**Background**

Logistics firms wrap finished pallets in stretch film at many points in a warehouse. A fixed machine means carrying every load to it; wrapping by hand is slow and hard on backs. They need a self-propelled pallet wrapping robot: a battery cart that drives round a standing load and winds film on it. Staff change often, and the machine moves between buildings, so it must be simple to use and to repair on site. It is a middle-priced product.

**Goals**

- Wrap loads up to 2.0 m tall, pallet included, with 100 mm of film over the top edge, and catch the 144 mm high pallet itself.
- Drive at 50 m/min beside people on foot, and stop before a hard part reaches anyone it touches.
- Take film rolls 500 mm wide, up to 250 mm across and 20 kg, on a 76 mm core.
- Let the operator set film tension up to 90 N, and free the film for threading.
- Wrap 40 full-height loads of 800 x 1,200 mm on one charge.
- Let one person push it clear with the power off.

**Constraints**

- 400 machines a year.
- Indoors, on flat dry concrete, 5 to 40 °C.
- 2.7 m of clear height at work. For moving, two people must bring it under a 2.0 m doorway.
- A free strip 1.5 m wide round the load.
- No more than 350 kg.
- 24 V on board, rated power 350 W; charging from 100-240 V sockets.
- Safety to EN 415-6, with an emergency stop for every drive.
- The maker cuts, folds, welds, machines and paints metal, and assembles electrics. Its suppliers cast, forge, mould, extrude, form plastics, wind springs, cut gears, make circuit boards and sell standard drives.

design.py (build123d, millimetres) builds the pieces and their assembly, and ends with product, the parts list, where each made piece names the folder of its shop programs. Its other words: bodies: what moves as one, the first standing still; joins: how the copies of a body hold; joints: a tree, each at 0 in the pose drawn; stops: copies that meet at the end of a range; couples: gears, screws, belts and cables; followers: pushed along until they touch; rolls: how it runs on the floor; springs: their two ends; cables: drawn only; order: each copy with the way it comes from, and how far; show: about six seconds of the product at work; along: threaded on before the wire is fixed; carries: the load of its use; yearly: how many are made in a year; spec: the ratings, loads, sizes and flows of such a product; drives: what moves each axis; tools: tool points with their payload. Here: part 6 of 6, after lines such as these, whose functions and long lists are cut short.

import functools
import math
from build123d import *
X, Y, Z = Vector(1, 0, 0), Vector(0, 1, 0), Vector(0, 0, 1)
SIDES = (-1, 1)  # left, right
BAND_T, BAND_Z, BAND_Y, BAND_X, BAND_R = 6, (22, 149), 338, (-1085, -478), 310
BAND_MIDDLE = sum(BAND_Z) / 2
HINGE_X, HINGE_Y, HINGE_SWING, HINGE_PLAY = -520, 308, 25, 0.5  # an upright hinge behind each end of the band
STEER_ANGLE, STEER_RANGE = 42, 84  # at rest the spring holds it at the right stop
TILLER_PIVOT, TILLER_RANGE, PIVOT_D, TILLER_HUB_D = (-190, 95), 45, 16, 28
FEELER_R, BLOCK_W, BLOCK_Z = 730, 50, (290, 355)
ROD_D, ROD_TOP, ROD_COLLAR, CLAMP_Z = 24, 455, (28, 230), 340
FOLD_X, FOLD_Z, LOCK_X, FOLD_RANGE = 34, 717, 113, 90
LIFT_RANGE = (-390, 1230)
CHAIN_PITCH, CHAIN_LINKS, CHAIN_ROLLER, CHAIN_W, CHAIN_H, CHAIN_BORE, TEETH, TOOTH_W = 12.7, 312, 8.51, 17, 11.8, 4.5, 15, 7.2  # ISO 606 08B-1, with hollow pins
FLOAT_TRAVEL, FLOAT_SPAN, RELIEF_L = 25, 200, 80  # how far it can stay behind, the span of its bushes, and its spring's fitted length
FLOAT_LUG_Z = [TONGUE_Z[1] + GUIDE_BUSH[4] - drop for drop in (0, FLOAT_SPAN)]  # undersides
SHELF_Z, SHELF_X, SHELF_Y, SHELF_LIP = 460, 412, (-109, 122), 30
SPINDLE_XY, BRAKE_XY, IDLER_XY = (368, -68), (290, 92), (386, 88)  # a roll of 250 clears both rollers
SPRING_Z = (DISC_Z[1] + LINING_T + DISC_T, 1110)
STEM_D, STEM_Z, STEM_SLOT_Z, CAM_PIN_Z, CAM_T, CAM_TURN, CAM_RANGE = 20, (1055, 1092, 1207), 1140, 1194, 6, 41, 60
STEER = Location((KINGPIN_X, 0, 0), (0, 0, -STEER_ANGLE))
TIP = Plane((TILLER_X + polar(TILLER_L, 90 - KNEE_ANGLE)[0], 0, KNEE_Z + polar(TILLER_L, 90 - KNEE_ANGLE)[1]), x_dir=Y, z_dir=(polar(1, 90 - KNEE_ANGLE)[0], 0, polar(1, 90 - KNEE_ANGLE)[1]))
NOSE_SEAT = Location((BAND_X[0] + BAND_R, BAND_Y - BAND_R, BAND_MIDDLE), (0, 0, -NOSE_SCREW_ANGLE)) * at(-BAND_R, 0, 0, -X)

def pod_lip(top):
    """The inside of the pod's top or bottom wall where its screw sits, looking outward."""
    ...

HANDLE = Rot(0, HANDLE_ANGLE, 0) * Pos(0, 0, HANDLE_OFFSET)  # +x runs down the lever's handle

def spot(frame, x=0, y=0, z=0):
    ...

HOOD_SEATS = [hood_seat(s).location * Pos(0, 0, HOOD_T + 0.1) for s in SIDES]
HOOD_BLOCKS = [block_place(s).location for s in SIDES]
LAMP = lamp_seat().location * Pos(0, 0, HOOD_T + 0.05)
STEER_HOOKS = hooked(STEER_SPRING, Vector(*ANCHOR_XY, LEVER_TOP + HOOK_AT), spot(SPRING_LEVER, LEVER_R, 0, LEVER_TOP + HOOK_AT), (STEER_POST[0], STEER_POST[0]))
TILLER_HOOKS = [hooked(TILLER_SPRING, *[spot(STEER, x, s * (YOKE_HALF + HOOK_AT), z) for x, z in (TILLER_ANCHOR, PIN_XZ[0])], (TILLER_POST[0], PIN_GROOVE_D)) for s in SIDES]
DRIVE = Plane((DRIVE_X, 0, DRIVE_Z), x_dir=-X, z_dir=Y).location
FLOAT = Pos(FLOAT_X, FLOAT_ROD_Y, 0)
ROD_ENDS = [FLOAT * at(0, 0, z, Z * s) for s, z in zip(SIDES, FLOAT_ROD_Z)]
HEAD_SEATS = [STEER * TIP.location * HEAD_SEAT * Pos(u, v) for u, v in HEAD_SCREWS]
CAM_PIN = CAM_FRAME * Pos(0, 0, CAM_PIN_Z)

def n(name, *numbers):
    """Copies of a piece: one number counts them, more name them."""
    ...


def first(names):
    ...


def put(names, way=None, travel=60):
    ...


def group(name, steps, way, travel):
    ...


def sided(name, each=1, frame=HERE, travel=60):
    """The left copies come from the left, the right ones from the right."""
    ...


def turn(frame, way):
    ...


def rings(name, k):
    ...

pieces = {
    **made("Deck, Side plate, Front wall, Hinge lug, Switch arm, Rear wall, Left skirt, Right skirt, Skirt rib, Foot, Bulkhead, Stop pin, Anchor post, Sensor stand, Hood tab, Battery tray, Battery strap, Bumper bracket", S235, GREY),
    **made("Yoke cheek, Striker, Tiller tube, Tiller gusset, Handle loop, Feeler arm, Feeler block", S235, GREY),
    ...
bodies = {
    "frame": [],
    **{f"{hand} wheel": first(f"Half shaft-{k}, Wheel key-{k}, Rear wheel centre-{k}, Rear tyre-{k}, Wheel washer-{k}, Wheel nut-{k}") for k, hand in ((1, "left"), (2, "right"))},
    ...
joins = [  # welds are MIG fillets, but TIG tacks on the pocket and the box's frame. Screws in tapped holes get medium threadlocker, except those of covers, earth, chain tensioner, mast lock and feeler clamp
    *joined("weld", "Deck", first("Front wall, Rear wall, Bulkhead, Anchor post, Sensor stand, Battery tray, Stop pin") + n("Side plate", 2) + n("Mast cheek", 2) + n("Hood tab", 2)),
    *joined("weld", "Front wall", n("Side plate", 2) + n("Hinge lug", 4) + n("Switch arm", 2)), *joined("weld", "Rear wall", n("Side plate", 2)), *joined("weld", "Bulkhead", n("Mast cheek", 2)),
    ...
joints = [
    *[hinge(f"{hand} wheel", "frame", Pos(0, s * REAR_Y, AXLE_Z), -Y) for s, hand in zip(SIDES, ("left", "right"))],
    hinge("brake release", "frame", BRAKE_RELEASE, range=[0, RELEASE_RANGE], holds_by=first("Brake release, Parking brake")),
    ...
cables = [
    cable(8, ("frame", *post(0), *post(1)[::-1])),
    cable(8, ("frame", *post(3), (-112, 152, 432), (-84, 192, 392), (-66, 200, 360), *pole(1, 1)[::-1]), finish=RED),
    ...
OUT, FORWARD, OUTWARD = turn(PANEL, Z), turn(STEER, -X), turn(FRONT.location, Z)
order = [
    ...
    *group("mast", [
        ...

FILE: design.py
        *group("pod bracket", [put("Pod bracket"), *[put(f"Pod nut-{top + 1}", -pod_lip(top).z_dir, 15) for top in (0, 1)]], -Y, 120), put("Lift gearbox, Gearbox sleeve, Lift motor", -Y, 120), put(n("Gearbox screw", 4), Y, 30), put("Sleeve screw", turn(DRIVE, Y), 20),
        {"group": "tensioner", "steps": [put("Tensioner fork"), put("Tension bolt", Z, 140), put("Jam nut-1", -Z), put("Jam nut-2", -Z, 30), put("Idler sprocket, Idler sprocket ring", Z), put("Idler pin", -Y, 70), put("Lock nut-3", Y)]},
        {"put": ["@tensioner"], "path": [[0, 0, 50], [-200, 0, 0]]},
        {"put": ["Lift chain-1"], "in_place": "wound"}, put("Chain clamp", Y, 30), put(n("Clamp screw", 4), Y, 40),

        put(n("Sensor nut", 9, 10), -X, 30), put(n("Proximity switch", 2, 3), -Y, 35), {"put": n("Sensor nut", 6, 7), "path": [[0, -30, 0], [-200, 0, 0]]},
        *group("cover", [put("Mast cover"), put(n("Hatch nut", 2), X, 15), put("Sheet grommet-1", -X, 15), put("Sheet grommet-2", -Y, 15), put("Beacon foot, Beacon lens, Horn", -X), put(n("Beacon screw", 2), X)], -X, 100),
        put(n("Cover screw", 4), -X), put("Mast hatch", -X), put(n("Hatch screw", 2), -X),
        put("Pod", -Y, 250), put("Pod screw-1", pod_lip(0).z_dir), put("Pod screw-2", pod_lip(1).z_dir), put("Mast cap", Z, 100), put(n("Mast cap screw", 2), -X, 20),
        *group("box frame", [put("Box back"), put("Box foot", Y), put("Chain anchor", X), *group("keypad frame", [put("Box frame"), put(n("Keypad nut", 6), -OUT, 10)], OUT, 60),
                             put("End fitting", Z, 15), put("Gland", -Y, 15), put("Gland nut", Y, 15)], -Y, 100), put(n("Box screw", 3), -Y, 20),
        *group("control box", [put("Pocket back"), put("Pocket", OUTWARD), put(n("Pocket stud", 2), -OUTWARD, 20), put("Control box", -OUTWARD), put(n("Pocket screw", 2), OUTWARD, 20), put(n("Pocket nut", 4), -OUTWARD, 20)], OUT, 400),
        *group("keypad", [put("Keypad plate"), put(n("Board stud", 8), OUT), put("Keypad foil", OUT), put("Display lens", -OUT), put(n("Board spacer", 8), -OUT), put("Control board", -OUT), put(n("Board nut", 8), -OUT), put("Stop legend", OUT),
                          put("Stop body, Stop head", OUT), put("Power body, Power button", OUT), put("Key switch body, Key barrel", OUT), put(n("Operator nut", 3), -OUT), put(n("Contact block", 3), -OUT)], OUT, 100),
        put(n("Keypad screw", 6), OUT),
    ], X, 400),
    *sided("Fold pivot"), *sided("Pivot screw"), *sided("Lock bolt"), *sided("Fold stop"),
    *group("carriage", [put("Carriage plate"), put("Shelf", X), put("Carriage boss", X)], X, 100), put(n("Carriage washer", 4), X, 15), put(n("Carriage bolt", 4), X, 20),
    put("Spindle", Z), put("Shelf washer-1", -Z), put("Shelf bolt-1", -Z), put("Core cone", Z, 400), put("Core guide", Z, 100), put("End washer-4", Z), put("End bolt-4", Z),
    *group("brake roller", [put("Brake shaft"), *group("roller hub", [put("Roller hub"), put(rings("Brake bearing", 2), -Z)], Z, 120), *group("roller tube", [put("Roller tube"), put("Roller sleeve", Z, 550)], -Z, 560),
                            *group("roller plug", [put("Roller plug"), put(rings("Brake bearing", 1), Z)], -Z, 60)], Z, 100), put("Shelf washer-2", -Z), put("Shelf bolt-2", -Z),
    *group("film idler", [put("Idler tube"), put("Idler rod", Z, 560), put(rings("Idler bearing", 1), -Z), put(rings("Idler bearing", 2), Z)], X, 60), put("Idler screw-1", -Z),
    put("Top plate", Z, 130), put(n("Top screw", 2), X, 20), put("Idler screw-2", Z),
    *group("neck bearing", [put("Neck housing"), put("Neck bush", Z)], Z, 80), put(n("Neck screw", 3), Z), put("Brake drum", Z),
    *group("pressure disc", [put("Pressure disc"), put("Brake lining", -Z)], Z, 60),
    *group("brake stem", [put("Brake stem"), put("Stem nut", -Z)], Z, 80), put("Brake spring", Z, 160), *group("adjuster", [put("Spring sleeve"), put("Tension nut", -Z)], Z, 120),
    *group("brake lever", [put("Brake lever"), put(n("Lever stop", 2), turn(CAM_PIN, -Y), 20), put("Lever grip", turn(CAM_PIN * HANDLE, X), 140)], Z, 80), put("Lever pin", turn(CAM_PIN, -Y)), put("Lever nut", turn(CAM_PIN, Y)),
    put("Photocell bracket", Z), put("Top screw-3", Z), put("Photocell", Y), put(n("Photocell screw", 2), -Y),
    *group("hood", [put("Hood"), *[step for k, place in enumerate(HOOD_BLOCKS, 1) for step in group(f"hood block {k}", [put(f"Hood block-{k}"), put(f"Hood peg-{k}", -Z, 20)], -turn(place, X), 40)],
                    put("Charge lamp", turn(LAMP, Z), 30), put("Lamp nut", -turn(LAMP, Z), 30)], Z, 400),
    *[put(f"Hood {name}-{k}", turn(place, Z), 20) for name in ("washer", "screw") for k, place in enumerate(HOOD_SEATS, 1)],
    *group("tiller", [put("Tiller tube"), *sided("Tiller gusset", frame=STEER), put("Tiller hub", turn(STEER, Y), 90), *sided("Handle loop", frame=STEER), put("Tiller head", turn(STEER * TIP.location, Z)),
                      put(n("Head screw", 2), turn(HEAD_SEATS[0], Z), 20)], FORWARD, 200),
    put("Tiller pivot", turn(STEER, -Y), 120), put("Tiller nut", turn(STEER, Y), 25), put("Tiller pin", turn(STEER, -Y), 160),
    *sided("Tiller spring", frame=STEER, travel=10),
    put("Bumper band", -X, 150), *sided("Band washer", 4), *sided("Band screw", 4),
    *[{"put": n("Band nut", k + 1, k + 2), "path": [[0, -14 * s, 0], *[[15, 0, 0], [0, -25 * s, 0]] * (k % 4 > 0), [-200, 0, 0]]} for k, s in ((2, -1), (0, -1), (6, 1), (4, 1))],
    put("Nose screw", turn(NOSE_SEAT, Z)), put("Nose nut", -turn(NOSE_SEAT, Z)),
]

product = {
    "name": "Self-propelled pallet wrapping robot",
    "yearly": 400,
    "pieces": pieces,
    "bodies": bodies,
    "joins": joins,
    "joints": joints,
    "stops": [
        *[{"joint": f"{hand} bumper", "at": s * HINGE_SWING, "between": [f"Bumper bracket-{k}", f"Hinge stop-{k}"]} for k, hand in ((1, "left"), (2, "right")) for s in SIDES],
        {"joint": "steering", "at": 0, "between": first("Striker, Buffer rubber")}, {"joint": "steering", "at": STEER_RANGE, "between": first("Yoke plate, Stop pin")},
        *[{"joint": "tiller", "at": angle, "between": first("Tiller pin, Yoke cheek")} for angle in (0, TILLER_RANGE)],
        {"joint": "feeler height", "at": BLOCK_Z[1] - ROD_TOP, "between": first("Feeler knob, Feeler block")}, {"joint": "feeler height", "at": BLOCK_Z[0] - ROD_COLLAR[1], "between": first("Feeler rod, Feeler block")},
        {"joint": "mast", "at": 0, "between": first("Mast cover, Bulkhead")}, {"joint": "mast", "at": FOLD_RANGE, "between": first("Pivot pad, Fold stop")},
        {"joint": "brake lever", "at": 0, "between": first("Lever stop, Brake stem")}, {"joint": "brake lever", "at": CAM_RANGE, "between": first("Lever stop-2, Brake stem")},
        *[{"joint": "lift", "at": end, "between": first("Tongue, Mast channel")} for end in LIFT_RANGE],
        {"joint": "carriage", "at": 0, "between": first("Guide bush-5, Tongue block")}, {"joint": "carriage", "at": FLOAT_TRAVEL, "between": first("Guide bush-5, Guide washer-2")},
    ],
    "couples": [
        {"follows": "lift shaft", "drive": "lift", "ratio": 360 / (TEETH * CHAIN_PITCH), "between": first("Drive sprocket, Tongue"), "belt": "Lift chain-1"},  # the chain is screwed to the tongue and travels with it; it counts as part of the mast
        {"follows": "lower sprocket", "drive": "lift shaft", "between": first("Idler sprocket, Drive sprocket"), "belt": "Lift chain-1"},
        *[{"follows": f"roller {k}", "drive": "lift", "between": [f"Trolley roller-{k}", f"Rail-{(k + 1) // 2}"], "friction": True} for k in range(1, 5)],
    ],
    "followers": [
        *[{"joint": f"{hand} {name}", "between": [f"{piece}-{k}", f"Bumper bracket-{k}"], "toward": -1} for k, hand in ((1, "left"), (2, "right")) for name, piece in (("plunger", "Bumper plunger"), ("detent", "Detent ball"))],
        {"joint": "release plunger", "between": first("Release plunger, Brake release"), "toward": 1},
        {"joint": "spring sleeve", "between": first("Spring sleeve, Brake lever"), "toward": 1},
    ],
    "springs": [
        {"copy": "Bumper band-1", **{end: [f"{hand} bumper", [BAND_X[1], s * (BAND_Y - BAND_T / 2), BAND_MIDDLE]] for end, hand, s in (("from", "left", -1), ("to", "right", 1))}},  # it bends between its two hinges
        {"copy": "Relief spring-1", "from": ["lift", spot(ROD_ENDS[0])], "to": ["carriage", spot(FLOAT, 0, 0, FLOAT_LUG_Z[1])]},
        {"copy": "Steering spring-1", "from": ["frame", STEER_HOOKS[0]], "to": ["steering", STEER_HOOKS[1]]},
        *[{"copy": f"Tiller spring-{k + 1}", "from": ["steering", a], "to": ["tiller", b]} for k, (a, b) in enumerate(TILLER_HOOKS)],
        {"copy": "Brake spring-1", "from": ["carriage", [*BRAKE_XY, SPRING_Z[0]]], "to": ["film tension", [*BRAKE_XY, SPRING_Z[1]]]},
    ],
    "drives": [  # one motor and one brake serve both wheels through the differential, and each is listed with half
        # 506 degrees a second are the 80 m/min of a fenced lane; among people the controller holds them to 318, or 50 m/min
        *[{"joint": f"{hand} wheel", "by": ["Transaxle-1", f"Half shaft-{k}"], "rated": 14, "peak": 40, "speed": 506, "brake": True} for k, hand in ((1, "left"), (2, "right"))],
        {"joint": "lift", "by": first("Lift gearbox, Gearbox sleeve"), "rated": 590, "peak": 1200, "speed": 83},
    ],
    "tools": [{"on": "Core cone-1", "at": [*SPINDLE_XY, SHELF_Z + 270], "payload_kg": 20}],
    "carries": [{"on": ["Core cone-1"], "newtons": 200}],
    "rolls": {"along": [-1, 0, 0], "wheels": [["left wheel", "Rear tyre-1"], ["right wheel", "Rear tyre-2"]]},
    "cables": cables,
    "order": order,
    "show": [{"move": {"steering": STEER_ANGLE, "lift": LIFT_RANGE[0]}, "seconds": 1.2}, {"move": {"roll": 900, "lift": LIFT_RANGE[1], "brake roller": -1290, "film idler": 3220, "core cone": -410, "core guide": -410, "feeler wheel": 275,
                       "left front wheel": 516, "right front wheel": 516}, "seconds": 3, "steady": True},
             {"move": {"steering": 0, "lift": 0}, "seconds": 1.5}, {"move": {"tiller": TILLER_RANGE, "brake lever": CAM_RANGE}, "seconds": 1}],
    "spec": {"grams": 315000, "size": [None, None, 2410], "volts": 24, "watts": 350},
}
